Hand-over after the visit to the joinery and sign shop

They need a full-sheet CNC router: a machine that cuts and engraves whole boards of wood, plastic and aluminium. They now break sheets down by hand and lose a day a week to it. Other shops like theirs would buy the same machine. Plan for 300 a year, at a works cost of about 9,000 dollars.

What it must do
- Take a 2438 x 1219 mm sheet and cut past all four edges.
- Lift a bit that stands 58 mm out of its holder clear over a 90 mm block on the bed.
- Hold a cutting force of 667 N at the bit, along and across the sheet, anywhere on it.
- Move at 762 mm/s along and across, and at 381 mm/s up and down.
- Return to a point within 0.1 mm.
- Give 1.7 kW at the bit, at 18,000 rpm.
- Carry 1,500 N of material on the bed.

Where it stands
- A bay of 3.75 x 2.5 m must hold everything that moves, up to the joint with their dust hose.
- The floor limits the machine to 550 kg.
- Supply: 220 V, one phase, 20 A.
- Their extractor has a 4 inch (102 mm) hose.
- The air is full of fine dust and chips, and the hose builds up static.
- People walk past while it runs. If a moving part touches someone, it must stop before it crushes them, from a cutting speed of 300 mm/s and from full speed.
- It arrives in parts and is put together on their floor.

Our side
We are a sheet-metal and machining shop. Nothing over 2 m long goes on our milling tables or into our anodising bath. We have few skilled welders, so keep long welded assemblies out of it.

The designer's answer:

**What the bay and the bit decide**

The sheet is 2.44 m long and the bay 3.75 m. A table that carries the sheet under a fixed bridge sweeps twice the sheet, about 4.9 m, so it is out. The sheet lies still and a gantry rolls over it. A car crosses the gantry's beam and a slide in the car lifts the spindle.

The travels are 2591, 1270 and 203 mm. On a centred sheet the bit passes every edge by at least 18 mm. At the top of the stroke its tip is 107 mm above the bed.

The hard load is 667 N at the tip. With the bit near the bottom of the boards, that is about 440 mm below the middle of the beam, so the beam sees 667 x 0.44 = 293 N m of twist.

**A table that bolts together**

A welded frame would need long welds and machining afterwards, and could not travel in parts. The table is therefore six folded legs, three lower cross members, two upper ones and four gussets, all in 5 mm steel, laser-cut and powder-coated; all but the flat gussets are bent. M12 bolts join them.

Two slotted aluminium extrusions, 38.1 x 152.4 mm and 3048 mm long, stand on ledges at the ends of the upper members and bolt to the legs. They are too long for the anodising bath and keep the finish they are bought with. The two sides and the beam weigh about 60 kg. The same sections in steel would weigh about 175 kg and break the floor limit.

Four folded channels cross under the bed. If one took the whole 1,500 N at mid-span, its moment would be 1500 x 1613 / 4 = 605 N m, or about 64 MPa at the bolt hole. On top lie 19 mm of plywood and a 19 mm MDF board that may be cut into.

**Rails that live in dust**

Profiled ball rails need a machined seat 3 m long and good wipers. V-grooved wheels with sealed bearings run on a hardened 90-degree steel track, tolerate chips and cost less.

The X track is screwed to the edge of an aluminium bar on each side. The milling table stops at 2 m, so each bar is two lengths of 1524 mm. The one-piece track and rack bridge the joint. The bars shift 1 mm each way on their screws: the left rail is set straight, and the right one is set from the gantry.

The V-wheels stand on top of the track and can't hold the gantry down. A 565 N plunge acts 270 mm ahead of the rear wheels and makes 153 N m. The gantry's estimated 116 kg acts near the beam's face, 128 mm ahead of them, and gives 146 N m. The front wheels could lift, so a cam follower runs under the track below each.

**Driving both sides**

A 25 mm ball screw 2.7 m long whips well below 1,000 rpm. At 25 mm lead it would have to turn at 1,830. Rack and pinion has no such limit. The pinions have 30 teeth of module 1.25, a pitch radius of 18.75 mm, and need 388 rpm for 762 mm/s. The geared closed-loop steppers give 400 rpm, 9 N m rated and 12.7 N m peak.

One X motor in the middle would leave a yaw of 667 x 0.61 = 407 N m for wheels 323 mm apart. So there is a motor at each end of the beam. With the cut in the middle each gives 333 N x 18.75 mm = 6.3 N m. At the edge of the sheet the nearer one carries 87% and needs 10.8 N m, above its rating and below its peak.

The car has one motor: 9 N m / 18.75 mm = 480 N, which I rate at 470 N to allow for losses, and at 667 N peak. A second would add weight and cost to the car, so the shortfall across the sheet calls for a stronger one. It needs 667 / 470 x 9 N m = 12.8 N m, so 14 N m rated with a tenth in hand for drag, at the 153 rpm of a 300 mm/s cut, and must still reach 388 rpm. X needs the same motor; the added mass, price and current have to be worked out.

Every axis motor sits on a slotted plate, is pushed into its rack and then clamped. That takes out play without close tolerances.

**Beam and end plates**

The beam is a hollow 101.6 x 203.2 mm extrusion with 8 mm walls, 1704 mm long, so it fits the bath. Treated as a plain box, it bends about 0.13 mm under 667 N at mid-span. Its slots take rails, stops and switch targets without drilling.

Folded 6 mm steel end plates carry the X wheels and motors. Eight M10 screws hold each one. One dowel locates it in a hole, and a second, 92.6 mm away, clocks it in a slot, so the distance between the two need not be exact.

**Car and slide**

The car is a folded 6 mm plate on four V-wheels, two of them on eccentric bushes for preload. The slide runs between six smaller wheels. With four, the lower pair would carry about 830 N each from the cutter's leverage. With a second pair just above them, the lowest wheels carry about 550 N each.

The Z pinion has 25 teeth: 565 N x 15.6 mm = 8.8 N m. Two extension springs pull up with about 134 N at the top and 293 N at the bottom, against about 137 N of slide and spindle. They balance at one height only, so the Z motor has a power-off brake.

**Dust, and a person in the way**

A moulded ABS foot joins the 4 inch hose to the spindle. Its skirt hangs on magnets and pulls off for a bit change.

A yellow tube bar crosses the gantry in front and behind, on rubber bobbins. An estimated 15 to 50 N a side opens a switch in the stop circuit. The bar then gives 36 mm more in front and 28 mm behind.

**How the rest is made**

- Tracks: sawn, drilled, hardened on the V and ground. Racks: sawn, cut and oiled.
- Pinions: turned, hobbed, broached, hardened and ground.
- Bushes and the touch bars' plugs: turned. Stop blocks, spindle plate and the X and Z rail bars: aluminium flat bar. Y rail bars: a rebated aluminium extrusion.
- Bought: motors, drivers, spindle and inverter, wheels, chains, switches, enclosure.

**Cables and power**

The control box hangs under the right side, between the legs, and takes no floor. Cables cross under the bed to a chain in a trough on the left, rise to the gantry, and follow a second chain to the car. The right X motor's cable goes through the hollow beam. Separate breakers feed the drivers, the inverter and the 24 V supply.

**Putting it together**

Legs, members and sides come first, then rails. The gantry is built aside and rolled on from the rear, because its followers hook under the tracks. The right rail is tightened behind it. The spindle goes onto the slide before the slide enters the car. To change it later, a key reaches its plate's bolts through two holes in the car plate, a pair at a time.

**Check against the brief**

The model below doesn't have the fence, the stronger motors, the shorter racks and tracks and the hose coupling that this text asks for. They hold up its release.

- Sheet and edges: met, 18 mm or more past each edge.
- 90 mm block: met, 107 mm.
- 667 N along the sheet: met continuously within about 340 mm of the middle; missed nearer the edges, where it relies on peak torque.
- 667 N across: missed; 470 N continuous, 667 N at peak only.
- Speeds: met by motor speed, 388 and 233 rpm of 400, with the motors drawn; not shown for the stronger ones until one is chosen that reaches 388 rpm.
- 0.1 mm repeat: to be tested.
- Spindle: met, 1.7 kW at 18,000 rpm.
- Wood, plastic and aluminium: to be tested with trial cuts in each.
- 1,500 N on the bed: met, 64 MPa at worst against the steel's yield of 235.
- Bay: met, 3.37 x 2.23 m swept of 3.75 x 2.5, with the overrun to the stops.
- Mass: not shown. As drawn it is 465 to 490 kg by estimate, of 550; the stronger motors and the fence have to be added. Weigh the first machine.
- 20 A supply: not shown; the stronger motors' current has to be added to the inverter's 11 A, then tested with all axes and the spindle loaded.
- 4 inch hose: met in size; the coupling to the shop's own hose isn't in the model yet and must be added.
- Stop on touch: missed. On the gantry's bars it works, by estimate, from cutting speed: 9 mm against 28. From full speed it needs 44 mm, so the bars are no guard against a rapid move. The car, the slide and the outer ends of the X motors have no bar, and the hose hanger stands 24 mm further back than the rear one. A fence round the bay must keep people out, with the pendant's start, reset and stop buttons outside it and a gate that stays locked until everything stands still. Its price and its weight on the floor have to be worked out.
- Delivery in parts: met, the table is bolted.
- Dust and static: to be tested. The control box is IP54, and table, gantry and car are earthed. Static on a plain hose can shock someone or light the dust, so the hose has a wire coil, and a lead joins the coil's free end to a hanger screw tapped into the car plate. That screw's thread is kept free of paint and threadlocker, and the lead's toothed lug locks it. The shop's own hose still charges up unless it has a coil too, joined to this one; they must be asked whether it has.
- No long welded assemblies: met. With welded arms the two touch bars would be weldments 1.8 m long, so the arms are bolted on. An M6 screw, tightened to 4 N m, goes through each arm into a steel plug in the tube's end; its head is sunk, so that the bar keeps its travel. Someone who leans on the front bar with 500 N pulls on each plug with 250 x 95 / 12.7 = 1,870 N. Tightening the M6 screw already pulls with about 4 / (0.2 x 0.006) = 3,300 N. The plug's two M5 set screws can bear 2 x 5 x 2 x 235 = 4,700 N on the tube's wall, more than either pull. The two don't add up, as the lean mostly relieves the tube's seat on the arm.
- 2 m limit: missed by the one-piece X racks, 2.71 m, and X tracks, 3.05 m, which must be moved along as they are cut and ground; met by the rest. Each must be two lengths under 2 m that meet away from the bars' joint, and the run across has to be tested.
- Cost: not costed. V-tracks, stock extrusions, folded sheet and the single Y motor serve it, but parts and hours at 300 a year must be priced against the 9,000 dollars before release.

Two more weak spots. The Z stroke is longer than the room above the bed, so its lower switch target must be set to the bit. Even then, a bit sent through the spoilboard can hit a bed bolt. On steel it would shatter, so those bolts are nylon; the 18 of them share the 667 N, 37 N each. They sit in clearance holes and nylon creeps, so a test must show that their grip keeps the bed from shifting. The tracks are also open and need wiping.

design.py (build123d, millimetres) builds the pieces and their assembly, and ends with product, the parts list, where each made piece names the folder of its shop programs. Part 1 of 4:

FILE: design.py
"""Full-sheet CNC router: a gantry rolls along the table (X), a car crosses its beam (Y), and a slide in the car lifts the spindle (Z)."""

import math
from functools import cache

from build123d import *


UP, DOWN, RIGHT, LEFT, BACK, FRONT = (Vector(v) for v in ((0, 0, 1), (0, 0, -1), (1, 0, 0), (-1, 0, 0), (0, 1, 0), (0, -1, 0)))
BOTH = (-1, 1)
ON_BASE, UNDER_TOP = (Align.CENTER, Align.CENTER, Align.MIN), (Align.CENTER, Align.CENTER, Align.MAX)

BEAM_Y, BEAM_Z, SPINDLE_X, SLIDE_Z = 425, 1296, 147, 1045
X_TRAVEL, Y_TRAVEL, Z_TRAVEL = 2591, 1270, 203
X_AHEAD, Y_MIDDLE, Z_ABOVE = 902, -7, 88
X_RANGE = (X_AHEAD - X_TRAVEL, X_AHEAD)
Y_RANGE = (Y_MIDDLE - Y_TRAVEL / 2 - SPINDLE_X, Y_MIDDLE + Y_TRAVEL / 2 - SPINDLE_X)
Z_RANGE = (Z_ABOVE - Z_TRAVEL, Z_ABOVE)
X_OVERRUN, Y_OVERRUN, Z_OVERRUN = 45, 22, 6  # from the end of a range, where its switch trips, to the stop; from rapid speed the axes brake in 36, 19 and 3
X_STOPS, Y_STOPS, Z_STOPS = (X_RANGE[0] - X_OVERRUN, X_RANGE[1] + X_OVERRUN), (Y_RANGE[0] - Y_OVERRUN, Y_RANGE[1] + Y_OVERRUN), (Z_RANGE[0], Z_RANGE[1] + Z_OVERRUN)
Z_TRIPS = (-52, Z_RANGE[1])  # the lower target slides along its slot, and is set to keep the bit off the steel under the bed

# Sheet, and its inside bend radius
THIN, LIGHT, HEAVY, PLATE = 2, 3, 5, 6
BEND_R = {THIN: 2, LIGHT: 3, HEAVY: 5, PLATE: 8}

PITCH = {3: 0.5, 4: 0.7, 5: 0.8, 6: 1, 8: 1.25, 10: 1.5, 12: 1.75}
TAP_DRILL = {3: 2.5, 4: 3.3, 5: 4.2, 6: 5, 8: 6.8, 10: 8.5, 12: 10.2}
CLEAR = {3: 3.4, 4: 4.5, 5: 5.5, 6: 6.6, 8: 9, 10: 11, 12: 13}
CAP_HEAD = {3: 5.5, 4: 7, 5: 8.5, 6: 10, 8: 13, 10: 16}
COUNTERBORE = {6: (11, 6.2), 8: (14, 8.2)}
HEXAGON = {4: (7, 2.8, 3.2), 5: (8, 3.5, 4.7), 6: (10, 4, 5.2), 8: (13, 5.3, 6.8), 12: (18, 7.5, 10.8)}  # across flats, head, nut
WASHER = {8: (8.4, 16, 1.6), 12: (13, 24, 2.5)}
FENDER_WASHER, SEAL_WASHER, THICK_WASHER = (13, 37, 3), (8.2, 19, 1.5), (6.4, 17, 3)
SUNK_HEAD = 2.24  # ISO 10642, in diameters

# T-slots of the 15 series, and their nuts
CELL, SLOT_MOUTH, SLOT_LIP, SLOT_ROOM, SLOT_SHOULDER, SLOT_FLOOR, SLOT_DEPTH = 38.1, 8.2, 3.2, 17, 6.5, 8.4, 13
CELL_VOID = [(4, -12.5), (16, -7.5), (16, 7.5), (4, 12.5)]
T_NUT_W, T_NUT_H, T_NUT_L = 16, 7, {5: 15, 6: 15, 8: 22}

# Table
DECK_Z, SIDE_X, SIDE_L, SIDE_CELLS = 850, 787.4, 3048, 4
SIDE_MID, SIDE_OUT, SIDE_TOP = SIDE_X + CELL / 2, SIDE_X + CELL, DECK_Z + SIDE_CELLS * CELL
SIDE_SLOTS = [DECK_Z + CELL * (k + 0.5) for k in range(SIDE_CELLS)]
CAP_T = 4
LEG_W, LEG_FLANGE, LEG_TOP, LEG_BOTTOM, LEG_CHAMFER, LEG_PITCH, LEG_BOLT_Y = 160, 48, 1000, 60, 65, 1266, 44
LEG_Y = [-SIDE_L / 2 + LEG_W / 2 + k * LEG_PITCH for k in range(3)]
LEG_HOLE_IN, LEG_SPARE_Z, FOOT_TAB_W, FOOT_TAB_L, FOOT_IN = 28, 535, 136, 62, 36
FOOT_D, FOOT_STEM = 76, 120
MEMBER_L, MEMBER_H, MEMBER_TOP, MEMBER_LIP, LOWER_Z = 1570, 127, 76, 40, 153.5
LEDGE_ROOT, LEDGE_TIP = 60, 25
UPPER_BOLT_Z, LOWER_BOLT_Z = (802, 750), (LOWER_Z - 33.5, LOWER_Z + 33.5)
GUSSET_TOP, GUSSET_W, GUSSET_H, GUSSET_LAND, GUSSET_BOLT_X, GUSSET_BOLT_Z = 827, 350, 382, 44, 465, 475
FRAME_BOLT_X = SIDE_X - LEG_HOLE_IN
UPPER_Y = (LEG_Y[0] + LEG_W / 2 + HEAVY, LEG_Y[2] - LEG_W / 2 - HEAVY)
SUPPORT_W, SUPPORT_H, SUPPORT_PITCH = 76, 64, 457
SUPPORT_Y = [LEG_Y[1] + SUPPORT_PITCH * (k - 1.5) for k in range(4)]
BED_W, BED_L, BED_T, BED_Y, SHEET_T = 1245, 2464, 19, -154, 12
BED_BOLT_X, BED_BOLT_IN, BED_HOLE = (-540, 0, 540), 54, 9.5
BED_BOLT_Y = [UPPER_Y[0] + BED_BOLT_IN, *SUPPORT_Y, UPPER_Y[1] - BED_BOLT_IN]
CLAMP_X, CLAMP_GRIP = 372, 2 * BED_T + SHEET_T

# Rails: aluminium bars that carry hardened 90 degree V-tracks
BAR_T, X_BAR_W, Y_BAR_W = 12.7, 50.8, 38.1
TRACK_T, TRACK_H, TRACK_LAND, TRACK_HOLE, TRACK_PITCH = 5, 19, 0.8, 6.35, 150
TRACK_APEX = TRACK_H + TRACK_LAND / 2
LEAD_L, LEAD_DROP = 10, 1  # leads the wheels onto each end of a track
BAR_PITCH, Y_BAR_SCREWS, Y_TRACK_SCREWS = 300, 6, 12
X_BAR_L = SIDE_L / 2  # two lengths a side, bridged by the track and the rack, as no mill takes the whole length to counterbore it
X_BAR_SCREWS, X_TRACK_SCREWS = (6, 285), (10, 152.4)  # count and pitch, in each length
Y_BAR_L, Y_BAR_HOLE = 1700, 25.4
RAIL_PLAY, RAIL_HOLE, RAIL_COUNTERBORE = 1, 10.2, 15  # an X rail shifts so far each way on its screws, with its track and rack
X_TRACK_X = SIDE_X + RAIL_PLAY + X_BAR_W + TRACK_T / 2

# V-wheels: bore, hub, outside, root of the groove, width
BIG_WHEEL, SMALL_WHEEL = (12, 26, 45.8, 38.1, 16), (9.5, 17, 30.7, 25.4, 11)
WHEEL_PLAY, BUSH_PLAY, ECCENTRIC = 0.02, 0.04, 0.5
ROLLER_D, ROLLER_W, ROLLER_CORE, ROLLER_COLLAR, ROLLER_SHOULDER, ROLLER_STUD, ROLLER_THREAD, ROLLER_HOLE = 16, 11, 8, 12, 0.6, 16, 8, 7  # cam follower KR 16

MODULE, PRESSURE, BACKLASH, FACE, RACK_H, RACK_HOLE = 1.25, 20, 0.06, 12.7, 15.9, 6.5
TOOTH_PITCH, RACK_BACK = math.pi * MODULE, RACK_H - MODULE
XY_TEETH, Z_TEETH, X_RACK_TEETH, Y_RACK_TEETH, Z_RACK_TEETH = 30, 25, 690, 386, 65
X_RACK_HOLES, Y_RACK_HOLES, Z_RACK_HOLES = (6, 204), (8, 210), (3, 105)  # count, pitch
HUB_D, HUB_L, PINION_GAP = 26, 11.3, 0.7
XY_PITCH_R, Z_PITCH_R = MODULE * XY_TEETH / 2, MODULE * Z_TEETH / 2
STOP_L, STOP_W = 52, 44

# Geared motors of the 90 frame, and their plates
MOTOR_W, STATOR_W, GEARHEAD_L, STATOR_L, MOTOR_L, MOTOR_OFFSET, MOTOR_HOLES = 90, 85, 58, 128, 163, 14, 64
SHAFT_D, SHAFT_L, PILOT_D, SOCKET_BACK = 12, 30, 36, 144
PLUG_THREAD, PLUG_L, SOCKET_L, BRAKE_L = 23, 55, 9, 30
KEY_W, KEY_L, KEY_TOP, KEYWAY_TOP = 4, 22, 7.5, 7.8  # DIN 6885 for a 12 shaft
MOUNT_L, MOUNT_SLOTS, MESH_ADJUST, PINION_WINDOW = 150, (120, 56), 8, 44

# Gantry, from the middle of the beam's front face
BEAM_D, BEAM_H, BEAM_CELL, BEAM_WALL, BEAM_RIB, BEAM_PORT, BEAM_THREAD = 101.6, 203.2, 50.8, 8, 24, 17, 28
BEAM_X = X_TRACK_X + BIG_WHEEL[4] / 2 + WASHER[12][2]
BEAM_ROWS = [BEAM_CELL * (k - 1.5) for k in range(4)]
BEAM_COLUMNS = [BEAM_CELL * (k + 0.5) for k in range(2)]
DOWEL_D, DOWEL_L, DOWEL_IN, DOWEL_DEPTH = 5, 16, 4.5, 12
DOWEL_SLOT_L, DOWEL_SLOT_W = DOWEL_D + 1, DOWEL_D + 0.06  # for an ISO 2338 m6 pin
BEAM_DOWELS = [(y, DOWEL_IN - BEAM_H / 2) for y in (DOWEL_IN, BEAM_D - DOWEL_IN)]
END_TOP, END_BOTTOM, END_BACK, END_FRONT, END_LEAN, END_FLANGE, END_FLANGE_Z, END_TOE = BEAM_H / 2, -411, 155, -168, 20, 52, -341, 70
END_OUT, CABLE_HOLE = BEAM_X + PLATE, 30
X_WHEEL_Y, X_WHEEL_Z = (-195, 128), SIDE_TOP + TRACK_APEX + BIG_WHEEL[3] / 2 - BEAM_Z
ROLLER_AT = (X_WHEEL_Y[0], SIDE_TOP - ROLLER_D / 2 - WHEEL_PLAY - BEAM_Z)
X_PINION_Y, X_PINION_Z = 5, SIDE_TOP - RACK_BACK - XY_PITCH_R - BEAM_Z
X_RACK_Y = BEAM_Y + X_PINION_Y + sum(X_RANGE) / 2
X_SWITCH_Y, X_SWITCH_Z = 80, SIDE_SLOTS[1] - BEAM_Z
TARGET_H, TARGET_SEEN, SWITCH_GAP, SWITCH_TAIL, BAR_SWITCH_TAIL = 13.5, 10, 1.5, 40, 30  # a switch sees a target 10 before its middle
BRACE_W, BRACE_REACH, BRACE_SLOPE, BRACE_TABS, BRACE_TOP_X, BRACE_FOOT_Z, BRACE_FOOT_Y = 76, 113, 35, (68, 44), (141, 167), -107, 19
COVER_L, COVER_W, COVER_DROP, COVER_LIP, COVER_TAB_L, COVER_TAB_H, COVER_Y, COVER_Z, COVER_HOLES = 430, 36, 46, 14, 200, 30, -63, -228, (70, 19)
ARM_W, ARM_FLAT, ARM_RISE, ARM_PIVOT, ARM_REST, ARM_TUBE, ARM_X, ARM_Z = 40, 72, 58, 14, 50, 40, 33, (-199, -177)
TUBE_D, TUBE_WALL, TUBE_R, BAR_REACH = 25.4, 2, 52, (95, 64)
BAR_PLUG_L, BAR_PLUG_IN, BAR_PIN_Z = 11, 0.5, 7  # the plug stands back from the tube's end, so that its screw draws the tube onto the arm
BOBBIN_D, BOBBIN_H, BOBBIN_STUD, ARM_SLOT, ARM_SWITCH, ARM_STOP, PLUNGER_GAP = 20, 25, 12, 10, 68, 100, 0.5
GUARD_H, GUARD_IN, GUARD_OUT, GUARD_GAP, GUARD_HOLES, GUARD_EYE = 72, 40, 50, 4, (20, 56), 12
GUARD_Z = SIDE_TOP + BAR_T + GUARD_GAP - BEAM_Z
GANTRY_EARTH, TIE_X, TIE_Y, TIE_W, TIE_H, TIE_BASE = (-120, -170), (-620, -330, -40), 45.5, 62, 13, 1.5
STOP_BOX, STOP_BOX_H, STOP_BOX_AT, STOP_BOX_HOLES = 68, 53, (-65, 14), 50
Y_RACK_X, Y_RACK_Z = 82, BEAM_H / 2 - Y_BAR_W - RACK_BACK

# Car, from the spindle's axis, the beam's face and the beam's middle
CAR_BACK, CAR_MID, CAR_W, CAR_TOP, CAR_BOTTOM, CAR_FLANGE = -21, 27, 332, 342, -158, 40
CAR_FRONT, CAR_RIGHT = CAR_BACK - PLATE, CAR_MID + CAR_W / 2
Y_WHEEL_X, Y_WHEEL_Z = (CAR_MID - 122, CAR_MID + 122), BEAM_H / 2 - 2 * TRACK_HOLE + TRACK_APEX + BIG_WHEEL[3] / 2 + WHEEL_PLAY
Y_BUSH_H = -CAR_BACK - TRACK_T / 2 - BIG_WHEEL[4] / 2
SWITCH_NOSE = -CAR_BACK - TARGET_H - SWITCH_GAP
Y_PINION_X, Y_PINION_Z, Y_SWITCH_X = 129, Y_RACK_Z - XY_PITCH_R, -107
Z_BAR_T, Z_BAR_D, Z_BAR_L, Z_BAR_X, Z_BAR_Z, Z_BAR_SCREWS = 19, 38, 275, 73.5, 21, (3, 95)
Z_WHEELS = (-117.5, -72.5, 117.5)  # two at the bottom share the cutter's leverage
Z_PINION_Z, SPRING_X, SPRING_TOP_Z = 194, 47.6, 330
Z_STUD_DEPTH, Z_SWITCH_Z, ACCESS_Z, ACCESS_D = 15, -135, -116, 10.5
TRIM_L, TRIM_T, TRIM_LEG = 80, 2.5, 6
SPARE_HOLES = [(-112, z) for z in (180, 230, 280, 325)]
CLIP_X, CLIP_H = -64, 35
SPINDLE_LEAD_D, FAN_LEAD_D = 12, 5
EDGE_CLIP_X, EDGE_CLIP_W, EDGE_CLIP_LEG, EDGE_CLIP_WALL, EDGE_CLIP_SEAT, EDGE_TIE_W, EDGE_TIE_T = -90, 14, 10, 2.5, 5, 5, 1.2
EDGE_TIE = (SPINDLE_LEAD_D + FAN_LEAD_D + 1, SPINDLE_LEAD_D + 0.4)
SPINDLE_LOOP, FAN_LOOP, LOOP_START = (-102, -205, 385, 250), (-84, -185, 375, 230), -80  # x, y, top and bottom of the slack that each lead keeps for Z's stroke
ZERO_W, ZERO_L, ZERO_X, ZERO_Z, HOLDER_W, HOLDER_H, HOLDER_WALL, HOLDER_L = 50, 230, 111, 160, 10, 7, 1.8, 147
POST_W, POST_X, POST_Z, POST_REACH, POST_HOLES = 56, 124, 244, 112, (264, 314)
HANGER_H, HANGER_RING, HANGER_HOLES = 70, 140, (-48, 20)

# Slide, from the middle of its back at the bottom
SLIDE_L, SLIDE_BACK = 595, CAR_FRONT - 19
Z_RAIL_T, Z_RAIL_D, Z_RAIL_BACK, Z_RAIL_SCREWS, Z_TRACK_SCREWS, ANCHOR_END = 19, 25.4, -4.2, (7, 80), (8, 80), 12
Z_TRACK_Y = Z_RAIL_BACK - Z_RAIL_D - TRACK_T / 2
Z_TRACK_X = Z_BAR_X - SMALL_WHEEL[3] / 2 - WHEEL_PLAY - TRACK_APEX
Z_BUSH_H = CAR_FRONT - Z_BAR_D - SLIDE_BACK - Z_TRACK_Y - SMALL_WHEEL[4] / 2
Z_RACK_X = -CELL / 2 + RACK_BACK - RACK_HOLE
Z_PINION_X = Z_RACK_X + Z_PITCH_R
Z_RACK_Z = BEAM_Z + Z_PINION_Z - SLIDE_Z - sum(Z_RANGE) / 2
Z_STOP_D, Z_STOP_H = 16, 6
ANCHOR_L, ANCHOR_GROOVE, ANCHOR_NECK, ANCHOR_HEAD = 16, 11.6, 5, 11
SPRING_D, SPRING_WIRE, SPRING_COILS, SPRING_FREE = 19, 2.2, 128, 306  # the pair takes the weight off the motor, with 134 N at the top and 293 N at the bottom
SPRING_L = BEAM_Z + SPRING_TOP_Z - SLIDE_Z - ANCHOR_END - ANCHOR_NECK
SADDLE_W, SADDLE_D, SADDLE_T, SADDLE_R, SADDLE_SEAT, SADDLE_THREAD = 124, 30, 6, 110, 5.5, 18
FACE_W, FACE_L, FACE_T, FACE_BOLTS, FACE_SPARES, FACE_SUNK = 101.6, 240, 12.7, (50, 112, 160), (12, 215), (30, 138)
FACE_ROUTER_X, FACE_ROUTER_Z, FACE_EDGE_HOLES = 40, (100, 152, 204), [9.5 + 60 * k for k in range(4)]
SPINDLE_W, SPINDLE_BACK, SPINDLE_FRONT, SPINDLE_L, SPINDLE_Z, NOSE_D, NOSE_L, FAN_L = 88, 45, -51, 157, -9, 73, 38, 68
SPINDLE_Y = -CELL - FACE_T - SPINDLE_BACK
POWER_AT, FAN_AT = (0, -68, 150), (30, SPINDLE_FRONT, 196)
COLLET_Z, COLLET_L, CUTTER_D, CUTTER_L, CUTTER_OUT = -71, 34, 6.35, 90, 58
SHOE_Z, SHOE_W, SHOE_H, SHOE_WALL, SHOE_TOP, SHOE_SCREW_X, SHOE_SCREW_Y, PORT_Y, PORT_H, DRAFT, SHOE_FILLET = -25, 142, 36, 3, 3.5, 38, (24, -80), -148, 35, 1, 1
SPIGOT_W, SPIGOT_T, SPIGOT_H, MAGNET_D, MAGNET_T, MAGNET_X, MAGNET_Y = 112.2, 2, 3, 10, 2, 63.5, (-10, -138)
SKIRT_W, SKIRT_H, SKIRT_BORE, SKIRT_SEAT = 122, 36, 116, 10
YOKE_BACK, YOKE_FRONT, YOKE_W, YOKE_H, YOKE_KNEE, YOKE_TOE, YOKE_DROP = 60, -88, 24, 150, 45, 20, 45
HOSE_BORE, HOSE_ROOT, HOSE_CREST, HOSE_RIB, HOSE_CUFF, HOSE_R = 101.6, 105, 111, 15, 45, 115  # 4 inch dust hose
HOSE_TOP, HOSE_BACK, HOSE_LOW = 407, 225, 266
HOSE_END = Vector(530, HOSE_BACK, HOSE_LOW + 65)

# Cable chains and trough
CHAIN_W, CHAIN_H, CHAIN_R, CHAIN_PITCH, CHAIN_WALL, CHAIN_PIN, LUG_L, LUG_T, LUG_HOLE = 66, 35, 143.5, 45, 5, 10, 45, 4, 32
CHAIN_X, TROUGH_Z, X_CHAIN_FIXED, X_CHAIN_MOVING, X_CHAIN_STRAIGHT = -950, 600, -108, -167, 1390
Y_CHAIN_FIXED, Y_CHAIN_MOVING, Y_CHAIN_STRAIGHT = 145, POST_X + LUG_HOLE, 690
X_LOOP_Y = (X_CHAIN_FIXED + BEAM_Y + X_CHAIN_MOVING + X_CHAIN_STRAIGHT) / 2
Y_LOOP_X = (Y_CHAIN_FIXED + SPINDLE_X + Y_CHAIN_MOVING + Y_CHAIN_STRAIGHT) / 2
TROUGH_L, TROUGH_Y, TROUGH_GAP, TROUGH_FLOOR, TROUGH_H, TROUGH_SPAN, TROUGH_BOLT_X = 1780, 245, 32, 52, 45, 880, 45
TROUGH_TAB, TROUGH_STEP, TROUGH_LIP, TROUGH_EYES = 85, 20, 12, (12, 230)
TROUGH_ARM_W, TROUGH_ARM_IN, TROUGH_ARM_OUT = 76, 17, 32
SHELF_W, SHELF_H, SHELF_HOLES = 56, 72, (28, 56)
SHELF_Y, SHELF_Z = X_CHAIN_MOVING - LUG_HOLE, TROUGH_Z + 2 * CHAIN_R - BEAM_Z
X_LEAD_X, X_LEAD_TURN, X_LEAD_Z, X_LEAD_R = -END_OUT - 12, SHELF_Y - 115, SHELF_Z + 9, 14  # the X switch's lead doubles back over the shelf and along the end plate, out of the way of the chain's loop

# Control box, from the middle of its back
BOX_X, BOX_Y, BOX_TOP, BOX_W, BOX_H, BOX_D, BOX_WALL, BOX_RIM = 598, -902, 760, 711, 610, 227, 1.5, 22
BOX_ARM_SPAN, BOX_ARM_TAB, BOX_ARM_NECK, BOX_ARM_FOOT, BOX_ARM_BOLTS, BOX_ARM_HOLES = 655, 78, 42, 110, 20, (40, 88)
STAY_W, STAY_STEP, STAY_HOLE, STAY_END = 36, 34, 64, 18
STAY_Y = LEG_Y[0] + LEG_W / 2 + HEAVY
STAY_L = BOX_Y - BOX_W / 2 - STAY_Y
PANEL_W, PANEL_H, PANEL_Z, PANEL_HOLES, PANEL_HOLE_D = 650, 550, 12, (610, 510), 7
DRIVER_AT, CONTACTOR_AT = [(-20 + 75 * k, 150) for k in range(4)], [(-240, 60), (-160, 60)]
SUPPLY_AT, EARTH_AT, BOARD_AT, RELAY_AT = (-80, -110), (-240, -110), (150, -110), (-80, 20)
DISCONNECT_AT, KEY_AT, LATCH_AT, KEY_BARREL, KEY_DEPTH = (-290, 190), (-125, 180), (-298, 54), 20, 36
BREAKER_AT, BREAKER_AMPS = [(-160 + 40 * k, 170) for k in range(3)], (10, 16, 2)  # drivers, inverter, 24 V supply
DRIVER, CONTACTOR, SUPPLY, EARTH_BAR, BREAKER, DISCONNECT, RELAY = (45, 135, 120), (45, 58, 60), (82, 100, 30), (12, 150, 10), (36, 85, 70), (50, 64, 62), (45, 76, 111)
MODULE_EAR, EARTH_WAYS, RELAY_WAYS, DOOR_Z = 7, (12, 12), (6, 7), BOX_D - PANEL_Z - LIGHT
STUD_L, DOOR_STUD, CASE_STUD = 12, (-280, -170), (65, 40)
BOARD_W, BOARD_H, BOARD_T, SPACER_H, SOCKET_H = 160, 100, 1.6, 10, 7
BOARD_HOLES = [(u, v) for u in (-75, 0, 75) for v in (-45, 45)]
SOCKETS = {
    "supply": (-72, 10), "USB": (70, 0), "inverter": (30, 43), "safety relay": (62, -43), "start": (12, -43), "spare outputs": (30, -43), "Z brake": (13, 43),
    **{f"driver {k}": (-62 + 16 * k, 43) for k in range(4)}, **{f"contactor {k}": (50 + 12 * k, 43) for k in range(2)},
    **{name: (-62 + 16 * k, -43) for k, name in enumerate(("X switch", "Y switch", "zero plate", "Z switch"))},
}
USB_D, USB_IN, USB_OUT = 22, 14, 12
GLAND_SIZES, GLAND_FLATS, GLAND_BORE = [16] * 4 + [12] * 8 + [20, 12, 12, USB_D, 20], {12: 15, 16: 20, 20: 24}, {12: 6.5, 16: 10, 20: 14}
GLAND_Z, GLAND_V, GLAND_L, GLAND_PLATE = 150, [256 - 32 * k for k in range(len(GLAND_SIZES))], 26, 6
INVERTER, INVERTER_Z, INVERTER_HOLES = (150, 260, 165), 660, (90, 280)
PENDANT_H, PENDANT_PITCH = 200, 60


def at(origin, z_dir=UP, x_dir=None):
    return Plane(origin=origin, x_dir=x_dir, z_dir=z_dir).location


def spots(z_dir, *points):
    return Locations(*[at(p, z_dir) for p in points])


def row(count, pitch):
    return [pitch * (k - (count - 1) / 2) for k in range(count)]


def along_rail(count, pitch):
    """A row in each of the two bars of an X rail."""
    return [middle + y for middle in row(2, X_BAR_L) for y in row(count, pitch)]


def corners(width, height):
    return [(u * width / 2, v * height / 2) for u in BOTH for v in BOTH]


def tapped_hole(d, depth):
    """A blind thread, with its tap drill going on for two and a half pitches."""
    CounterBoreHole(TAP_DRILL[d] / 2, d / 2, depth, depth + 2.5 * PITCH[d])


def sunk_hole(d, depth):
    CounterSinkHole(CLEAR[d] / 2, SUNK_HEAD * d / 2, depth, 90)


def capped_hole(d, depth):
    CounterBoreHole(CLEAR[d] / 2, COUNTERBORE[d][0] / 2, COUNTERBORE[d][1], depth)


def outline(plane, *points):
    with BuildSketch(plane) as sketch:
        with BuildLine():
            Polyline(*points, close=True)
        make_face()
    return sketch.sketch


def turned(*points):
    revolve(outline(Plane.XZ, *points), Axis.Z)


def hexagon(flats, z=0):
    with BuildSketch(Plane.XY.offset(z)) as sketch:
        RegularPolygon(flats / 2, 6, major_radius=False)
    return sketch.sketch


def seam(width, height, corner, z):
    """The groove round a box where its lid meets it."""
    with BuildSketch(Plane.XY.offset(z)) as sketch:
        Rectangle(width + 2, height + 2)
        RectangleRounded(width - 1.6, height - 1.6, corner, mode=Mode.SUBTRACT)
    return sketch.sketch


def folded(plane, t, *points):
    """The section of a bent sheet. The points are the corners of one face, with the metal on their left."""
    face = [Vector(p) for p in points]
    ways = [(b - a).normalized() for a, b in zip(face, face[1:])]
    lefts = [Vector(-w.Y, w.X) for w in ways]
    other = [p + (m + n) * (t / (1 + m.dot(n))) for p, m, n in zip(face, [lefts[0], *lefts], [*lefts, lefts[-1]])]
    with BuildSketch(plane) as sketch:
        Polygon(*face, *reversed(other), align=None)
        for p, q, before, after in zip(face[1:], other[1:], ways, ways[1:]):
            inner, outer = (q, p) if before.cross(after).Z > 0 else (p, q)
            fillet(sketch.vertices().sort_by_distance(inner)[0], BEND_R[t])
            fillet(sketch.vertices().sort_by_distance(outer)[0], BEND_R[t] + t)
    return sketch.sketch


def t_slot():
    """A slot that opens toward +x at the origin."""
    half = [(0, SLOT_MOUTH / 2), (-SLOT_LIP, SLOT_MOUTH / 2), (-SLOT_LIP, SLOT_ROOM / 2), (-SLOT_SHOULDER, SLOT_ROOM / 2), (-SLOT_DEPTH, SLOT_FLOOR / 2)]
    return outline(Plane.XY, *half, *[(u, -v) for u, v in reversed(half)])


def slot_mouths(columns, rows, cell):
    sides = [Location((s * columns * cell / 2, v), 90 - 90 * s) for s in BOTH for v in row(rows, cell)]
    return sides + [Location((u, s * rows * cell / 2), 90 * s) for s in BOTH for u in row(columns, cell)]


def slotted_section(cells):
    slot, void = t_slot(), [*CELL_VOID, *[(-u, -v) for u, v in CELL_VOID]]
    with BuildSketch() as sketch:
        RectangleRounded(CELL, cells * CELL, 2)
        with Locations(*slot_mouths(1, cells, CELL)):
            add(slot, mode=Mode.SUBTRACT)
        with GridLocations(0, CELL, 1, cells):
            Circle(TAP_DRILL[8] / 2, mode=Mode.SUBTRACT)
        with GridLocations(0, CELL, 1, cells - 1):
            Polygon(*void, align=None, mode=Mode.SUBTRACT)
    return sketch.sketch


def beam_section():
    slot, mouths = t_slot(), slot_mouths(2, 4, BEAM_CELL)
    with BuildSketch() as sketch:
        RectangleRounded(BEAM_D, BEAM_H, 2)
        Rectangle(BEAM_D - 2 * BEAM_WALL, BEAM_H - 2 * BEAM_WALL, mode=Mode.SUBTRACT)
        with Locations(*mouths):
            Polygon((0, -BEAM_RIB / 2 - 2), (0, BEAM_RIB / 2 + 2), (-BEAM_CELL / 2, 4), (-BEAM_CELL / 2, -4), align=None)
        with GridLocations(BEAM_CELL, BEAM_CELL, 2, 4):
            Circle(BEAM_PORT / 2)
            Circle(TAP_DRILL[10] / 2, mode=Mode.SUBTRACT)
        with Locations(*mouths):
            add(slot, mode=Mode.SUBTRACT)
    return sketch.sketch


# ---------------------------------------------------------------- table


@cache
def make_leg():
    """A channel with a foot tab; its web lies on x = 0 and the floor at z = 0."""
    bend = HEAVY + BEND_R[HEAVY]
    with BuildPart() as part:
        channel = folded(Plane.XY.offset(LEG_BOTTOM + bend), HEAVY, (-LEG_FLANGE, -LEG_W / 2), (0, -LEG_W / 2), (0, LEG_W / 2), (-LEG_FLANGE, LEG_W / 2))
        extrude(channel, LEG_TOP - LEG_BOTTOM - bend, dir=UP)
        extrude(folded(Plane.XZ, HEAVY, (-FOOT_TAB_L, LEG_BOTTOM), (0, LEG_BOTTOM), (0, LEG_BOTTOM + 2 * bend)), FOOT_TAB_W / 2, both=True)
        extrude(outline(Plane.XZ, (-bend, LEG_TOP), (-LEG_FLANGE, LEG_TOP), (-LEG_FLANGE, LEG_TOP - LEG_CHAMFER)), LEG_W, both=True, mode=Mode.SUBTRACT)
        with spots(RIGHT, *[(0, s * LEG_BOLT_Y, z) for s in BOTH for z in SIDE_SLOTS]):
            Hole(CLEAR[8] / 2, HEAVY)
        with spots(RIGHT, *[(0, y, INVERTER_Z + z) for y, z in corners(*INVERTER_HOLES)]):
            Hole(CLEAR[6] / 2, HEAVY)
        with spots(BACK, *[(-LEG_HOLE_IN, 0, z) for z in (*UPPER_BOLT_Z, LEG_SPARE_Z, GUSSET_BOLT_Z, *LOWER_BOLT_Z)]):
            Hole(CLEAR[12] / 2, LEG_W)
        with Locations((-FOOT_IN, 0, LEG_BOTTOM)):
            Hole(CLEAR[12] / 2, HEAVY)
    return part.part


@cache
def make_foot():
    with BuildPart() as part:
        turned((0, 0), (FOOT_D / 2, 0), (FOOT_D / 2, 7), (13, 14), (10, 22), (0, 22))
        extrude(hexagon(17, 22), 9)
        Cylinder(6, FOOT_STEM, align=ON_BASE)
    return part.part


@cache
def make_upper_member():
    """A channel that opens toward +y; the top of its web is the origin. Its ends are the ledges that the sides rest on."""
    with BuildPart() as part:
        extrude(folded(Plane.YZ, HEAVY, (MEMBER_TOP, 0), (0, 0), (0, -MEMBER_H), (MEMBER_LIP, -MEMBER_H)), SIDE_OUT, both=True)
        for s in BOTH:
            corner = outline(Plane.XZ, (s * MEMBER_L / 2, -MEMBER_H), (s * MEMBER_L / 2, -LEDGE_ROOT), (s * SIDE_OUT, -LEDGE_TIP), (s * SIDE_OUT, -MEMBER_H))
            extrude(corner, MEMBER_TOP, both=True, mode=Mode.SUBTRACT)
        holes = [(FRAME_BOLT_X, z) for z in UPPER_BOLT_Z] + [(GUSSET_BOLT_X, UPPER_BOLT_Z[0])]
        with spots(FRONT, *[(s * x, 0, z - DECK_Z) for s in BOTH for x, z in holes]):
            Hole(CLEAR[12] / 2, HEAVY)
        with Locations(*[(x, BED_BOLT_IN) for x in BED_BOLT_X]):
            Hole(BED_HOLE / 2, HEAVY)
    return part.part


@cache
def make_lower_member():
    with BuildPart() as part:
        extrude(folded(Plane.YZ, HEAVY, (MEMBER_LIP, MEMBER_H / 2), (0, MEMBER_H / 2), (0, -MEMBER_H / 2), (MEMBER_LIP, -MEMBER_H / 2)), MEMBER_L / 2, both=True)
        with spots(FRONT, *[(s * FRAME_BOLT_X, 0, z - LOWER_Z) for s in BOTH for z in LOWER_BOLT_Z]):
            Hole(CLEAR[12] / 2, HEAVY)
        with spots(FRONT, *[(s * 390, 0, -25) for s in BOTH]):  # for cable ties
            Hole(CLEAR[8] / 2, HEAVY)
    return part.part


@cache
def make_gusset():
    """The square corner is the origin."""
    with BuildPart() as part:
        extrude(outline(Plane.XZ, (0, 0), (-GUSSET_W, 0), (-GUSSET_W, -GUSSET_LAND), (-GUSSET_LAND, -GUSSET_H), (0, -GUSSET_H)), HEAVY / 2, both=True)
        fillet(part.edges().filter_by(Axis.Y), 5)
        holes = [(FRAME_BOLT_X, z) for z in (*UPPER_BOLT_Z, GUSSET_BOLT_Z)] + [(GUSSET_BOLT_X, UPPER_BOLT_Z[0])]
        with spots(FRONT, *[(x - MEMBER_L / 2, 0, z - GUSSET_TOP) for x, z in holes]):
            Hole(CLEAR[12] / 2)
    return part.part


@cache
def make_bed_support():
    with BuildPart() as part:
        extrude(folded(Plane.YZ, HEAVY, (SUPPORT_W / 2, -SUPPORT_H), (SUPPORT_W / 2, 0), (-SUPPORT_W / 2, 0), (-SUPPORT_W / 2, -SUPPORT_H)), SIDE_OUT, both=True)
        with Locations(*[(x, 0) for x in (-SIDE_MID, *BED_BOLT_X, SIDE_MID)]):
            Hole(BED_HOLE / 2, HEAVY)
    return part.part


@cache
def make_side():
    with BuildPart() as part:
        extrude(slotted_section(SIDE_CELLS), SIDE_L / 2, both=True)
    return part.part


@cache
def make_end_cap():
    with BuildPart() as part:
        Box(CELL, 2 * CELL, CAP_T, align=ON_BASE)
        fillet(part.edges().filter_by(Axis.Z), 2)
        chamfer(part.edges().group_by(Axis.Z)[-1], 0.8)
        with GridLocations(0, CELL, 1, 2):
            Cylinder((TAP_DRILL[8] + 0.08) / 2, 10, align=UNDER_TOP)
    return part.part


def board(thickness):
    with BuildPart() as part:
        Box(BED_W, BED_L, thickness, align=ON_BASE)
    return part.part


@cache
def make_support_board():
    with BuildPart() as part:
        add(board(BED_T))
        with Locations(*[(x, y - BED_Y, BED_T) for x in BED_BOLT_X for y in BED_BOLT_Y]):
            sunk_hole(8, BED_T)
    return part.part


def make_spoilboard():
    return board(BED_T)


def make_work_sheet():
    return board(SHEET_T)


def make_clamp_bar():
    """A hand clamp's bar and fixed jaw; the origin is the top of the edge that it grips."""
    with BuildPart() as part:
        extrude(outline(Plane.YZ, (-26, -6), (-2, -6), (-2, 6), (4, 6), (4, 0), (24, 0), (24, 14), (4, 30), (-26, 30)), 13, both=True)
        fillet(part.edges().filter_by(Axis.X).group_by(Axis.Z)[-1], 9)
        with Locations((0, -14, -85)):
            Box(5, 16, 180)
    return part.part


def make_clamp_jaw():
    with BuildPart() as part:
        extrude(outline(Plane.YZ, (24, 0), (24, -14), (-2, -40), (-28, -46), (-50, -104), (-68, -98), (-48, -36), (-34, -6), (4, -6), (4, 0)), 11, both=True)
        with Locations((0, -14)):
            Box(5.2, 16.2, 200, mode=Mode.SUBTRACT)
    return part.part


# ---------------------------------------------------------------- rails, racks and wheels


@cache
def make_x_rail_bar():
    """Along x; it overhangs its side toward +y. The origin lies on the side's top slot."""
    edge = X_BAR_W + RAIL_PLAY - CELL / 2
    with BuildPart() as part:
        with Locations((0, edge - X_BAR_W / 2)):
            Box(X_BAR_L, X_BAR_W, BAR_T, align=ON_BASE)
        with Locations(*[(x, 0, BAR_T) for x in row(*X_BAR_SCREWS)]):
            CounterBoreHole(RAIL_HOLE / 2, RAIL_COUNTERBORE / 2, COUNTERBORE[8][1], BAR_T)
        with Locations(*[(x, edge - FACE / 2, BAR_T) for x in row(*X_RACK_HOLES)]):
            sunk_hole(4, BAR_T)
        with spots(BACK, *[(x, edge, TRACK_HOLE) for x in row(*X_TRACK_SCREWS)]):
            tapped_hole(4, 9)
    return part.part


def y_bar_section():
    return outline(Plane.YZ, (0, -Y_BAR_W), (0, -2 * TRACK_HOLE), (-TRACK_T, -2 * TRACK_HOLE), (-TRACK_T, 0), (-BAR_T, 0), (-BAR_T, -Y_BAR_W))


@cache
def make_y_rail_bar():
    """The origin lies on the beam's front edge; the track sits in the rebate behind."""
    with BuildPart() as part:
        extrude(y_bar_section(), Y_BAR_L / 2, both=True)
        with spots(FRONT, *[(x, -BAR_T, -Y_BAR_HOLE) for x in row(Y_BAR_SCREWS, BAR_PITCH)]):
            capped_hole(8, BAR_T)
        with spots(FRONT, *[(x, -BAR_T, -TRACK_HOLE) for x in row(Y_TRACK_SCREWS, TRACK_PITCH)]):
            Hole(2, BAR_T)
    return part.part


def track(length, holes):
    """Along x, with its back edge on y = 0, its V toward +y and its countersinks on +z."""
    shoulder = TRACK_APEX - TRACK_T / 2
    half = [(0, TRACK_T / 2), (shoulder, TRACK_T / 2), (TRACK_H, TRACK_LAND / 2)]
    with BuildPart() as part:
        extrude(outline(Plane.YZ, *half, *[(y, -z) for y, z in reversed(half)]), length / 2, both=True)
        for s in BOTH:
            over = outline(Plane.YZ.offset(s * (length / 2 - LEAD_L)), (TRACK_APEX, 0), *[(TRACK_APEX + u * TRACK_T, v * TRACK_T) for u, v in ((-1, 1), (1, 1), (1, -1), (-1, -1))])
            extrude(over, 2 * LEAD_L, dir=(s * LEAD_L, -LEAD_DROP, 0), mode=Mode.SUBTRACT)
        with Locations(*[(x, TRACK_HOLE, TRACK_T / 2) for x in holes]):
            sunk_hole(4, TRACK_T)
    return part.part


@cache
def make_x_track():
    return track(SIDE_L, along_rail(*X_TRACK_SCREWS))


@cache
def make_y_track():
    return track(Y_BAR_L, row(Y_TRACK_SCREWS, TRACK_PITCH))


@cache
def make_z_track():
    return track(SLIDE_L, row(*Z_TRACK_SCREWS))


def rack_section(teeth):
    """Along x, with the pitch line on z = 0 and the teeth down; it ends in the middle of a gap."""
    slope, half = math.tan(math.radians(PRESSURE)), TOOTH_PITCH / 4
    root, tip, end = half + 1.25 * MODULE * slope, half - MODULE * slope, teeth * TOOTH_PITCH / 2
    flanks = [(x + u, z) for x in row(teeth, TOOTH_PITCH) for u, z in ((-root, 1.25 * MODULE), (-tip, -MODULE), (tip, -MODULE), (root, 1.25 * MODULE))]
    return Plane.XZ * Face(Wire.make_polygon([(-end, RACK_BACK), (-end, 1.25 * MODULE), *flanks, (end, 1.25 * MODULE), (end, RACK_BACK)]))


@cache
def make_x_rack():
    with BuildPart() as part:
        extrude(rack_section(X_RACK_TEETH).moved(Pos(0, -FACE / 2)), FACE, dir=BACK)
        with Locations(*[(y - X_RACK_Y, 0, RACK_BACK) for y in along_rail(*X_RACK_HOLES)]):
            tapped_hole(4, 8.8)
    return part.part


def side_screwed_rack(teeth, holes):
    with BuildPart() as part:
        extrude(rack_section(teeth).moved(Pos(0, -FACE / 2)), FACE, dir=BACK)
        with spots(FRONT, *[(x, 0, RACK_BACK - RACK_HOLE) for x in row(*holes)]):
            Hole(CLEAR[5] / 2, FACE)
    return part.part


def make_y_rack():
    return side_screwed_rack(Y_RACK_TEETH, Y_RACK_HOLES)


def make_z_rack():
    return side_screwed_rack(Z_RACK_TEETH, Z_RACK_HOLES)


def gear_section(teeth):
    """Involute teeth, the first of them on +x."""
    pitch_r, angle = MODULE * teeth / 2, math.radians(PRESSURE)
    base, tip, root = pitch_r * math.cos(angle), pitch_r + MODULE, pitch_r - 1.25 * MODULE
    involute = lambda a: math.tan(a) - a
    half = lambda r: (TOOTH_PITCH / 2 - BACKLASH) / (2 * pitch_r) + involute(angle) - involute(math.acos(min(base / r, 1)))
    polar = lambda r, a: (r * math.cos(a), r * math.sin(a))
    radii, step = [base + (tip - base) * f for f in (0, 0.1, 0.3, 0.6, 1)], 2 * math.pi / teeth
    with BuildSketch(Plane.XY.offset(HUB_L)) as sketch:
        with BuildLine():
            for a in (k * step for k in range(teeth)):
                for s in BOTH:
                    Line(polar(root, a + s * half(base)), polar(base, a + s * half(base)))
                    Spline(*[polar(r, a + s * half(r)) for r in radii])
                ThreePointArc(*[polar(tip, a + s * half(tip)) for s in (-1, 0, 1)])
                ThreePointArc(polar(root, a + half(base)), polar(root, a + step / 2), polar(root, a + step - half(base)))
        make_face()
    return sketch.sketch


def pinion(teeth):
    with BuildPart() as part:
        Cylinder(HUB_D / 2, HUB_L, align=ON_BASE)
        extrude(gear_section(teeth), FACE, dir=UP)
        fillet([e for e in part.edges().group_by(Axis.Z)[2] if e.is_closed], 0.8)
        Hole(SHAFT_D / 2)
        chamfer(part.edges().group_by(Axis.Z)[0], 0.5)
        Box(KEYWAY_TOP, KEY_W, HUB_L + FACE, align=(Align.MIN, Align.CENTER, Align.MIN), mode=Mode.SUBTRACT)
        with Locations(*[at(way * HUB_D / 2 + UP * HUB_L / 2, way) for way in (RIGHT, BACK)]):
            Hole(2.5, HUB_D / 2 - 4)
    return part.part


@cache
def make_pinion():
    return pinion(XY_TEETH)


def make_z_pinion():
    return pinion(Z_TEETH)


@cache
def make_wheel_hub(bore, hub, outside, root, width):
    with BuildPart() as part:
        Cylinder(hub / 2, width)
        Hole(bore / 2)
        chamfer(part.edges().filter_by(GeomType.CIRCLE).group_by(SortBy.RADIUS)[0], 0.5)
    return part.part


@cache
def make_wheel(bore, hub, outside, root, width):
    groove, face = (outside - root) / 2, width / 2 - 0.4
    half = [(outside / 2, groove), (outside / 2, groove + 0.6), (outside / 2 - face + groove + 0.6, face), (hub / 2 + 0.05, face)]
    with BuildPart() as part:
        turned((root / 2, 0), *half, *[(r, -z) for r, z in reversed(half)])
    return part.part


@cache
def make_roller_stud():
    """Its shoulder bears on z = 0. The roller runs under the X track, so that the front wheel can't lift."""
    core, collar, top = ROLLER_CORE / 2, ROLLER_COLLAR / 2, ROLLER_SHOULDER + ROLLER_W
    with BuildPart() as part:
        turned((0, -ROLLER_STUD), (3, -ROLLER_STUD), (3, 0), (collar, 0), (collar, ROLLER_SHOULDER), (core, ROLLER_SHOULDER), (core, top), (collar, top), (collar, top + ROLLER_SHOULDER), (0, top + ROLLER_SHOULDER))
        extrude(hexagon(4, top + ROLLER_SHOULDER), -3, mode=Mode.SUBTRACT)
    return part.part


@cache
def make_roller():
    with BuildPart() as part:
        Cylinder(ROLLER_D / 2, ROLLER_W - 0.1)
        chamfer(part.edges().filter_by(GeomType.CIRCLE), 0.2)
        Hole(ROLLER_CORE / 2 + 0.05)
    return part.part


def bush(wheel, screw, flats, height, offset):
    """A hexagon spacer with a sleeve for the wheel; turning an eccentric one preloads the wheel."""
    with BuildPart() as part:
        extrude(hexagon(flats), height)
        Cylinder((wheel[0] - BUSH_PLAY) / 2, height + wheel[4] - 0.5, align=ON_BASE)
        chamfer(part.edges().group_by(Axis.Z)[-1], 0.3)
        with Locations((offset, 0)):
            Hole(screw / 2 + 0.1)
    return part.part


BUSHES = {"y": (BIG_WHEEL, 8, 19, Y_BUSH_H), "z": (SMALL_WHEEL, 6, 14, Z_BUSH_H)}


@cache
def make_y_bush():
    return bush(*BUSHES["y"], 0)


@cache
def make_y_eccentric():
    return bush(*BUSHES["y"], ECCENTRIC)


@cache
def make_z_bush():
    return bush(*BUSHES["z"], 0)


@cache
def make_z_eccentric():
    return bush(*BUSHES["z"], ECCENTRIC)


@cache
def make_stop_block():
    with BuildPart() as part:
        Box(STOP_L, STOP_W, BAR_T, align=ON_BASE)
        with Locations(*[(x, 0, BAR_T) for x in row(2, CELL)]):
            capped_hole(6, BAR_T)
    return part.part


# ---------------------------------------------------------------- motors: the flange is z = 0, the shaft points to +z, the body stands off toward +x

MOTOR_SCREWS = [(MOTOR_OFFSET + u, v) for u, v in corners(MOTOR_HOLES, MOTOR_HOLES)]

MOUNT_SCREWS = [(MOTOR_OFFSET + u, v) for u, v in corners(*MOUNT_SLOTS)]
MOTOR_SOCKET = (MOTOR_OFFSET + STATOR_W / 2, 0, -SOCKET_BACK)


def motor(length):
    with BuildPart() as part:
        for start, end, width, corner in ((0, GEARHEAD_L, MOTOR_W, 4), (GEARHEAD_L, GEARHEAD_L + 12, STATOR_W, 5), (GEARHEAD_L + 12, STATOR_L, STATOR_W - 2, 13), (STATOR_L, length, STATOR_W, 8)):
            with BuildSketch(Plane.XY.offset(-end)) as section:
                with Locations((MOTOR_OFFSET, 0)):
                    Rectangle(width, width)
                chamfer(section.vertices(), corner)
            extrude(amount=end - start)
        with Locations((MOTOR_OFFSET, 0, -length)):
            Hole(34, 0.6)
            with GridLocations(66, 66, 2, 2):
                Hole(3.5, 3)
        Cylinder(PILOT_D / 2, 3, align=ON_BASE)
        Hole(SHAFT_D / 2 + 0.05, 30.5)
        with Locations(*MOTOR_SCREWS):
            Hole(3, 14)
        with spots(RIGHT, MOTOR_SOCKET):
            Cylinder(PLUG_THREAD / 2, SOCKET_L, align=ON_BASE)
    return part.part


@cache
def make_motor():
    return motor(MOTOR_L)


def make_z_motor():
    """Its rear cap is longer, for the brake that holds the slide when the power is off."""
    return motor(MOTOR_L + BRAKE_L)


@cache
def make_motor_shaft():
    with BuildPart() as part:
        with Locations((0, 0, -30)):
            Cylinder(SHAFT_D / 2 - 0.01, 30 + SHAFT_L, align=ON_BASE)
        chamfer(part.edges().group_by(Axis.Z)[-1], 0.5)
        with Locations((0, 0, SHAFT_L - KEY_L - 2)):  # it is sold with its key fitted
            Box(KEY_TOP, KEY_W - 0.02, KEY_L, align=(Align.MIN, Align.CENTER, Align.MIN))
    return part.part


@cache
def make_motor_plug():
    r = PLUG_THREAD / 2
    with BuildPart() as part:
        turned((r, 1), (r + 2, 1), (r + 2, 18), (r, 19), (r, PLUG_L - 8), (7, PLUG_L), (0, PLUG_L), (0, SOCKET_L), (r, SOCKET_L))
    return part.part


@cache
def make_motor_plate():
    with BuildPart() as part:
        with BuildSketch():
            with Locations((MOTOR_OFFSET, 0)):
                RectangleRounded(MOUNT_L, MOTOR_W, 6)
            Circle(PILOT_D / 2 + 0.2, mode=Mode.SUBTRACT)
            with Locations(*MOUNT_SCREWS):
                SlotCenterToCenter(MESH_ADJUST, CLEAR[6], mode=Mode.SUBTRACT)
        extrude(amount=PLATE)
        with Locations(*[(u, v, PLATE) for u, v in MOTOR_SCREWS]):
            sunk_hole(6, PLATE)
    return part.part


def motor_seat(place):
    """The pinion's window and the tapped holes under a motor plate."""
    with Locations(place * Pos(0, 0, PLATE)):
        with Locations(*MOUNT_SCREWS):
            Hole(3, PLATE)
    with BuildSketch(Plane(place)) as window:
        SlotCenterToCenter(MESH_ADJUST, PINION_WINDOW)
    extrude(window.sketch, 2 * PLATE, mode=Mode.SUBTRACT)


# ---------------------------------------------------------------- gantry


def make_beam():
    ports = [(y, z) for y in BEAM_COLUMNS for z in BEAM_ROWS]
    with BuildPart() as part:
        extrude(Plane.YZ * Pos(BEAM_D / 2, 0) * beam_section(), BEAM_X, both=True)
        with Locations(*[at((s * BEAM_X, y, z), RIGHT * s) for s in BOTH for y, z in ports]):
            Hole(5, BEAM_THREAD)
        with Locations(*[at((s * BEAM_X, y, z), RIGHT * s) for s in BOTH for y, z in BEAM_DOWELS]):
            Hole(DOWEL_D / 2, DOWEL_DEPTH)
        with spots(FRONT, *[(Y_RACK_X + x, 0, Y_RACK_Z + RACK_BACK - RACK_HOLE) for x in row(*Y_RACK_HOLES)]):
            Hole(2.5, 2 * BEAM_WALL)
    return part.part


def flange_place(k, x, z=None):
    """A seat on the front (0) or rear (1) flange of an end plate, at its stop arm unless a height is given: y runs up the flange, z out of it."""
    lean, z = math.radians(END_LEAN), z or ARM_Z[k]
    y = END_BACK if k else END_FRONT - (END_TOP - z) * math.tan(lean)
    return at((x, y, z), BACK, LEFT) if k else at((x, y, z), (0, -math.cos(lean), math.sin(lean)), RIGHT)


@cache
def make_right_end_plate():
    """Its inner face is x = 0; both flanges are bent outward."""
    bend, lean = PLATE + BEND_R[PLATE], math.radians(END_LEAN)
    slope, inward = Vector(0, -math.sin(lean), -math.cos(lean)), Vector(0, math.cos(lean), -math.sin(lean))
    top = Vector(0, END_FRONT + bend / math.cos(lean), END_TOP)
    length = (END_TOP - END_FLANGE_Z) / math.cos(lean)
    toe, rear = top + slope * length, END_BACK - bend
    with BuildPart() as part:
        web = outline(Plane.YZ, (top.Y, END_TOP), (toe.Y, toe.Z), (toe.Y + END_TOE, END_BOTTOM), (rear - END_TOE / 2, END_BOTTOM), (rear, END_FLANGE_Z), (rear, END_TOP))
        extrude(web, PLATE, dir=RIGHT)
        for start, into, along, run in ((top, inward, slope, length), (Vector(0, rear, END_TOP), FRONT, DOWN, END_TOP - END_FLANGE_Z)):
            across = Plane(origin=start - into * bend, x_dir=RIGHT, z_dir=RIGHT.cross(into))
            extrude(folded(across, PLATE, (0, 2 * bend), (0, 0), (END_FLANGE, 0)), run, dir=along)
        motor_seat(at((2 * PLATE, X_PINION_Y, X_PINION_Z), LEFT, UP))
        holes = {
            CLEAR[10]: [(y, z) for y in BEAM_COLUMNS for z in BEAM_ROWS],
            DOWEL_D: BEAM_DOWELS[:1],
            CABLE_HOLE: [(BEAM_D / 2, 0)],
            ROLLER_HOLE: [ROLLER_AT],
            12.2: [(y, X_WHEEL_Z) for y in X_WHEEL_Y] + [(X_SWITCH_Y, X_SWITCH_Z)],
            CLEAR[8]: [(BEAM_COLUMNS[1] + s * BRACE_FOOT_Y, -BEAM_H / 2 + BRACE_FOOT_Z) for s in BOTH],
            6: [(COVER_Y + s * COVER_HOLES[0], COVER_Z + COVER_HOLES[1]) for s in BOTH] + [(SHELF_Y, SHELF_Z + z) for z in SHELF_HOLES],
            CLEAR[6]: [GANTRY_EARTH],
            CLEAR[4]: [(STOP_BOX_AT[0], STOP_BOX_AT[1] + s * STOP_BOX_HOLES / 2) for s in BOTH],
        }
        for d, points in holes.items():
            with spots(LEFT, *[(0, y, z) for y, z in points]):
                Hole(d / 2, PLATE)
        with BuildSketch(Plane.YZ) as slot:  # the front dowel locates the plate; the rear one only clocks it, in a slot that points at the first
            with Locations(BEAM_DOWELS[1]):
                SlotOverall(DOWEL_SLOT_L, DOWEL_SLOT_W)
        extrude(slot.sketch, PLATE, mode=Mode.SUBTRACT)
        for k in (0, 1):
            for d, z, heights in ((CLEAR[6], None, [ARM_PIVOT]), (6, None, [ARM_REST]), (8, None, [ARM_STOP]), (12.2, None, [ARM_SWITCH]), (6, GUARD_Z, GUARD_HOLES)):
                with Locations(*[flange_place(k, ARM_X, z) * Pos(0, v) for v in heights]):
                    Hole(d / 2, PLATE)
    return part.part


def make_left_end_plate():
    with BuildPart() as part:
        mirror(make_right_end_plate(), Plane.YZ)
    return part.part


@cache
def make_brace():
    """The origin is the corner between the beam's underside and the end plate."""
    drop = BRACE_REACH * math.tan(math.radians(BRACE_SLOPE))
    with BuildPart() as part:
        extrude(folded(Plane.XZ, HEAVY, (0, -drop - BRACE_TABS[1]), (0, -drop), (-BRACE_REACH, 0), (-BRACE_REACH - BRACE_TABS[0], 0)), BRACE_W / 2, both=True)
        with Locations(*[(-x, 0) for x in BRACE_TOP_X]):
            Hole(CLEAR[8] / 2, HEAVY)
        with spots(RIGHT, *[(0, s * BRACE_FOOT_Y, BRACE_FOOT_Z) for s in BOTH]):
            Hole(CLEAR[8] / 2, HEAVY)
    return part.part


@cache
def make_wheel_cover():
    bend = THIN + BEND_R[THIN]
    with BuildPart() as part:
        extrude(folded(Plane.XZ, THIN, (-bend, 0), (-COVER_W, 0), (-COVER_W, THIN - COVER_DROP), (-COVER_W - COVER_LIP, THIN - COVER_DROP)), COVER_L / 2, both=True)
        extrude(folded(Plane.XZ, THIN, (-2 * bend, -THIN), (0, -THIN), (0, COVER_TAB_H)), COVER_TAB_L / 2, both=True)
        with spots(RIGHT, *[(0, s * COVER_HOLES[0], COVER_HOLES[1]) for s in BOTH]):
            Hole(CLEAR[6] / 2, THIN)
    return part.part


@cache
def make_wheel_guard():
    """It closes the end of a wheel cover, too near the rail for a finger to pass; the origin lies under its screws."""
    track = X_TRACK_X - BEAM_X - ARM_X
    with BuildPart() as part:
        with BuildSketch():
            with Locations(((GUARD_OUT - GUARD_IN) / 2 - ARM_X, GUARD_H / 2)):
                RectangleRounded(GUARD_IN + GUARD_OUT, GUARD_H, 6)
            with Locations((track, 0)):
                RectangleRounded(TRACK_T + 2 * GUARD_GAP, 2 * (TRACK_H - BAR_T + 1), 3, mode=Mode.SUBTRACT)
            with Locations(*[(0, v) for v in GUARD_HOLES]):
                Circle(CLEAR[6] / 2, mode=Mode.SUBTRACT)
            with Locations((GUARD_EYE - GUARD_IN - ARM_X, GUARD_EYE)):
                Circle(CLEAR[5] / 2, mode=Mode.SUBTRACT)
        extrude(amount=LIGHT / 2, both=True)
    return part.part


ARM_KNEE = Pos(0, ARM_FLAT) * Rot(END_LEAN, 0, 0)


@cache
def make_stop_arm():
    """It hinges on a rubber bobbin, and the bar's weight holds it out against the head of a screw in its slot.

    Some 15 to 50 N a side open its switch. It then swings on to 20 degrees, where it lies flat on its stop: 36 further at the front bar, 28 at the rear one.
    """
    lean = math.radians(END_LEAN)
    with BuildPart() as part:
        extrude(folded(Plane.YZ, HEAVY, (0, 0), (ARM_FLAT, 0), (ARM_FLAT + ARM_RISE * math.cos(lean), ARM_RISE * math.sin(lean))), ARM_W / 2, both=True)
        with BuildSketch():
            with Locations((0, ARM_PIVOT)):
                Circle(CLEAR[6] / 2)
            with Locations((0, ARM_REST)):
                SlotCenterToCenter(ARM_SLOT, CLEAR[6], rotation=90)
        extrude(amount=HEAVY, mode=Mode.SUBTRACT)
        with Locations(ARM_KNEE * Pos(0, ARM_TUBE) * Rot(180, 0, 0)):  # sunk in its back, so that it still lies flat on its stop
            sunk_hole(6, HEAVY)
    return part.part


@cache
def make_bobbin():
    with BuildPart() as part:
        Cylinder(BOBBIN_D / 2, BOBBIN_H, align=ON_BASE)
        with Locations((0, 0, BOBBIN_H / 2)):
            Cylinder(3, BOBBIN_H + 2 * BOBBIN_STUD)
    return part.part


@cache
def make_bar_plug():
    """It is turned 0.04 larger than the bore of a bar's tube, pressed into its end, and takes the screw of a stop arm. Its two set screws are tapped through the tube's wall."""
    r = TUBE_D / 2 - TUBE_WALL + 0.02
    with BuildPart() as part:
        Cylinder(r, BAR_PLUG_L, align=ON_BASE)
        Hole(3)
        with Locations(*[at((0, e * r, BAR_PIN_Z - BAR_PLUG_IN), BACK * e) for e in BOTH]):
            tapped_hole(5, 4.4)
    return part.part


def stop_bar(reach):
    half = BEAM_X + ARM_X
    with BuildPart() as part:
        with BuildLine(Plane.XZ) as path:
            FilletPolyline((-half, 0), (-half, reach), (half, reach), (half, 0), radius=TUBE_R)
        with BuildSketch():
            with Locations((-half, 0)):
                Circle(TUBE_D / 2)
                Circle(TUBE_D / 2 - TUBE_WALL, mode=Mode.SUBTRACT)
        sweep(path=path.wire())
        with spots(BACK, *[(s * half, 0, BAR_PIN_Z) for s in BOTH]):
            Hole(2.5, TUBE_D)
    return part.part


def make_front_bar():
    return stop_bar(BAR_REACH[0])


def make_rear_bar():
    return stop_bar(BAR_REACH[1])


@cache
def make_bar_switch():
    """A long-stroke plunger switch in an M12 barrel; its shoulder bears on z = 0, and the screw in the arm's slot sets its gap."""
    with BuildPart() as part:
        turned((0, -BAR_SWITCH_TAIL), (4, -BAR_SWITCH_TAIL), (4, -22), (6, -22), (6, 0), (0, 0))
        extrude(hexagon(17), 3)
        Cylinder(2.5, BOBBIN_H - PLUNGER_GAP, align=ON_BASE)
        fillet(part.edges().group_by(Axis.Z)[-1], 2)
    return part.part


@cache
def make_proximity_switch():
    """An M12 barrel that senses toward +z; its shoulder bears on z = 0."""
    with BuildPart() as part:
        turned((0, -SWITCH_TAIL), (4, -SWITCH_TAIL), (4, -32), (6, -32), (6, 0), (0, 0))
        extrude(hexagon(17), 3)
        Cylinder(5.5, SWITCH_NOSE, align=ON_BASE)
    return part.part


@cache
def make_grommet():
    r = CABLE_HOLE / 2
    with BuildPart() as part:
        turned((r - 2, -PLATE - 2), (r, -PLATE - 2), (r + 0.8, -PLATE), (r, -PLATE), (r, 0), (r + 2, 0), (r + 2, 2), (r - 2, 2))
    return part.part
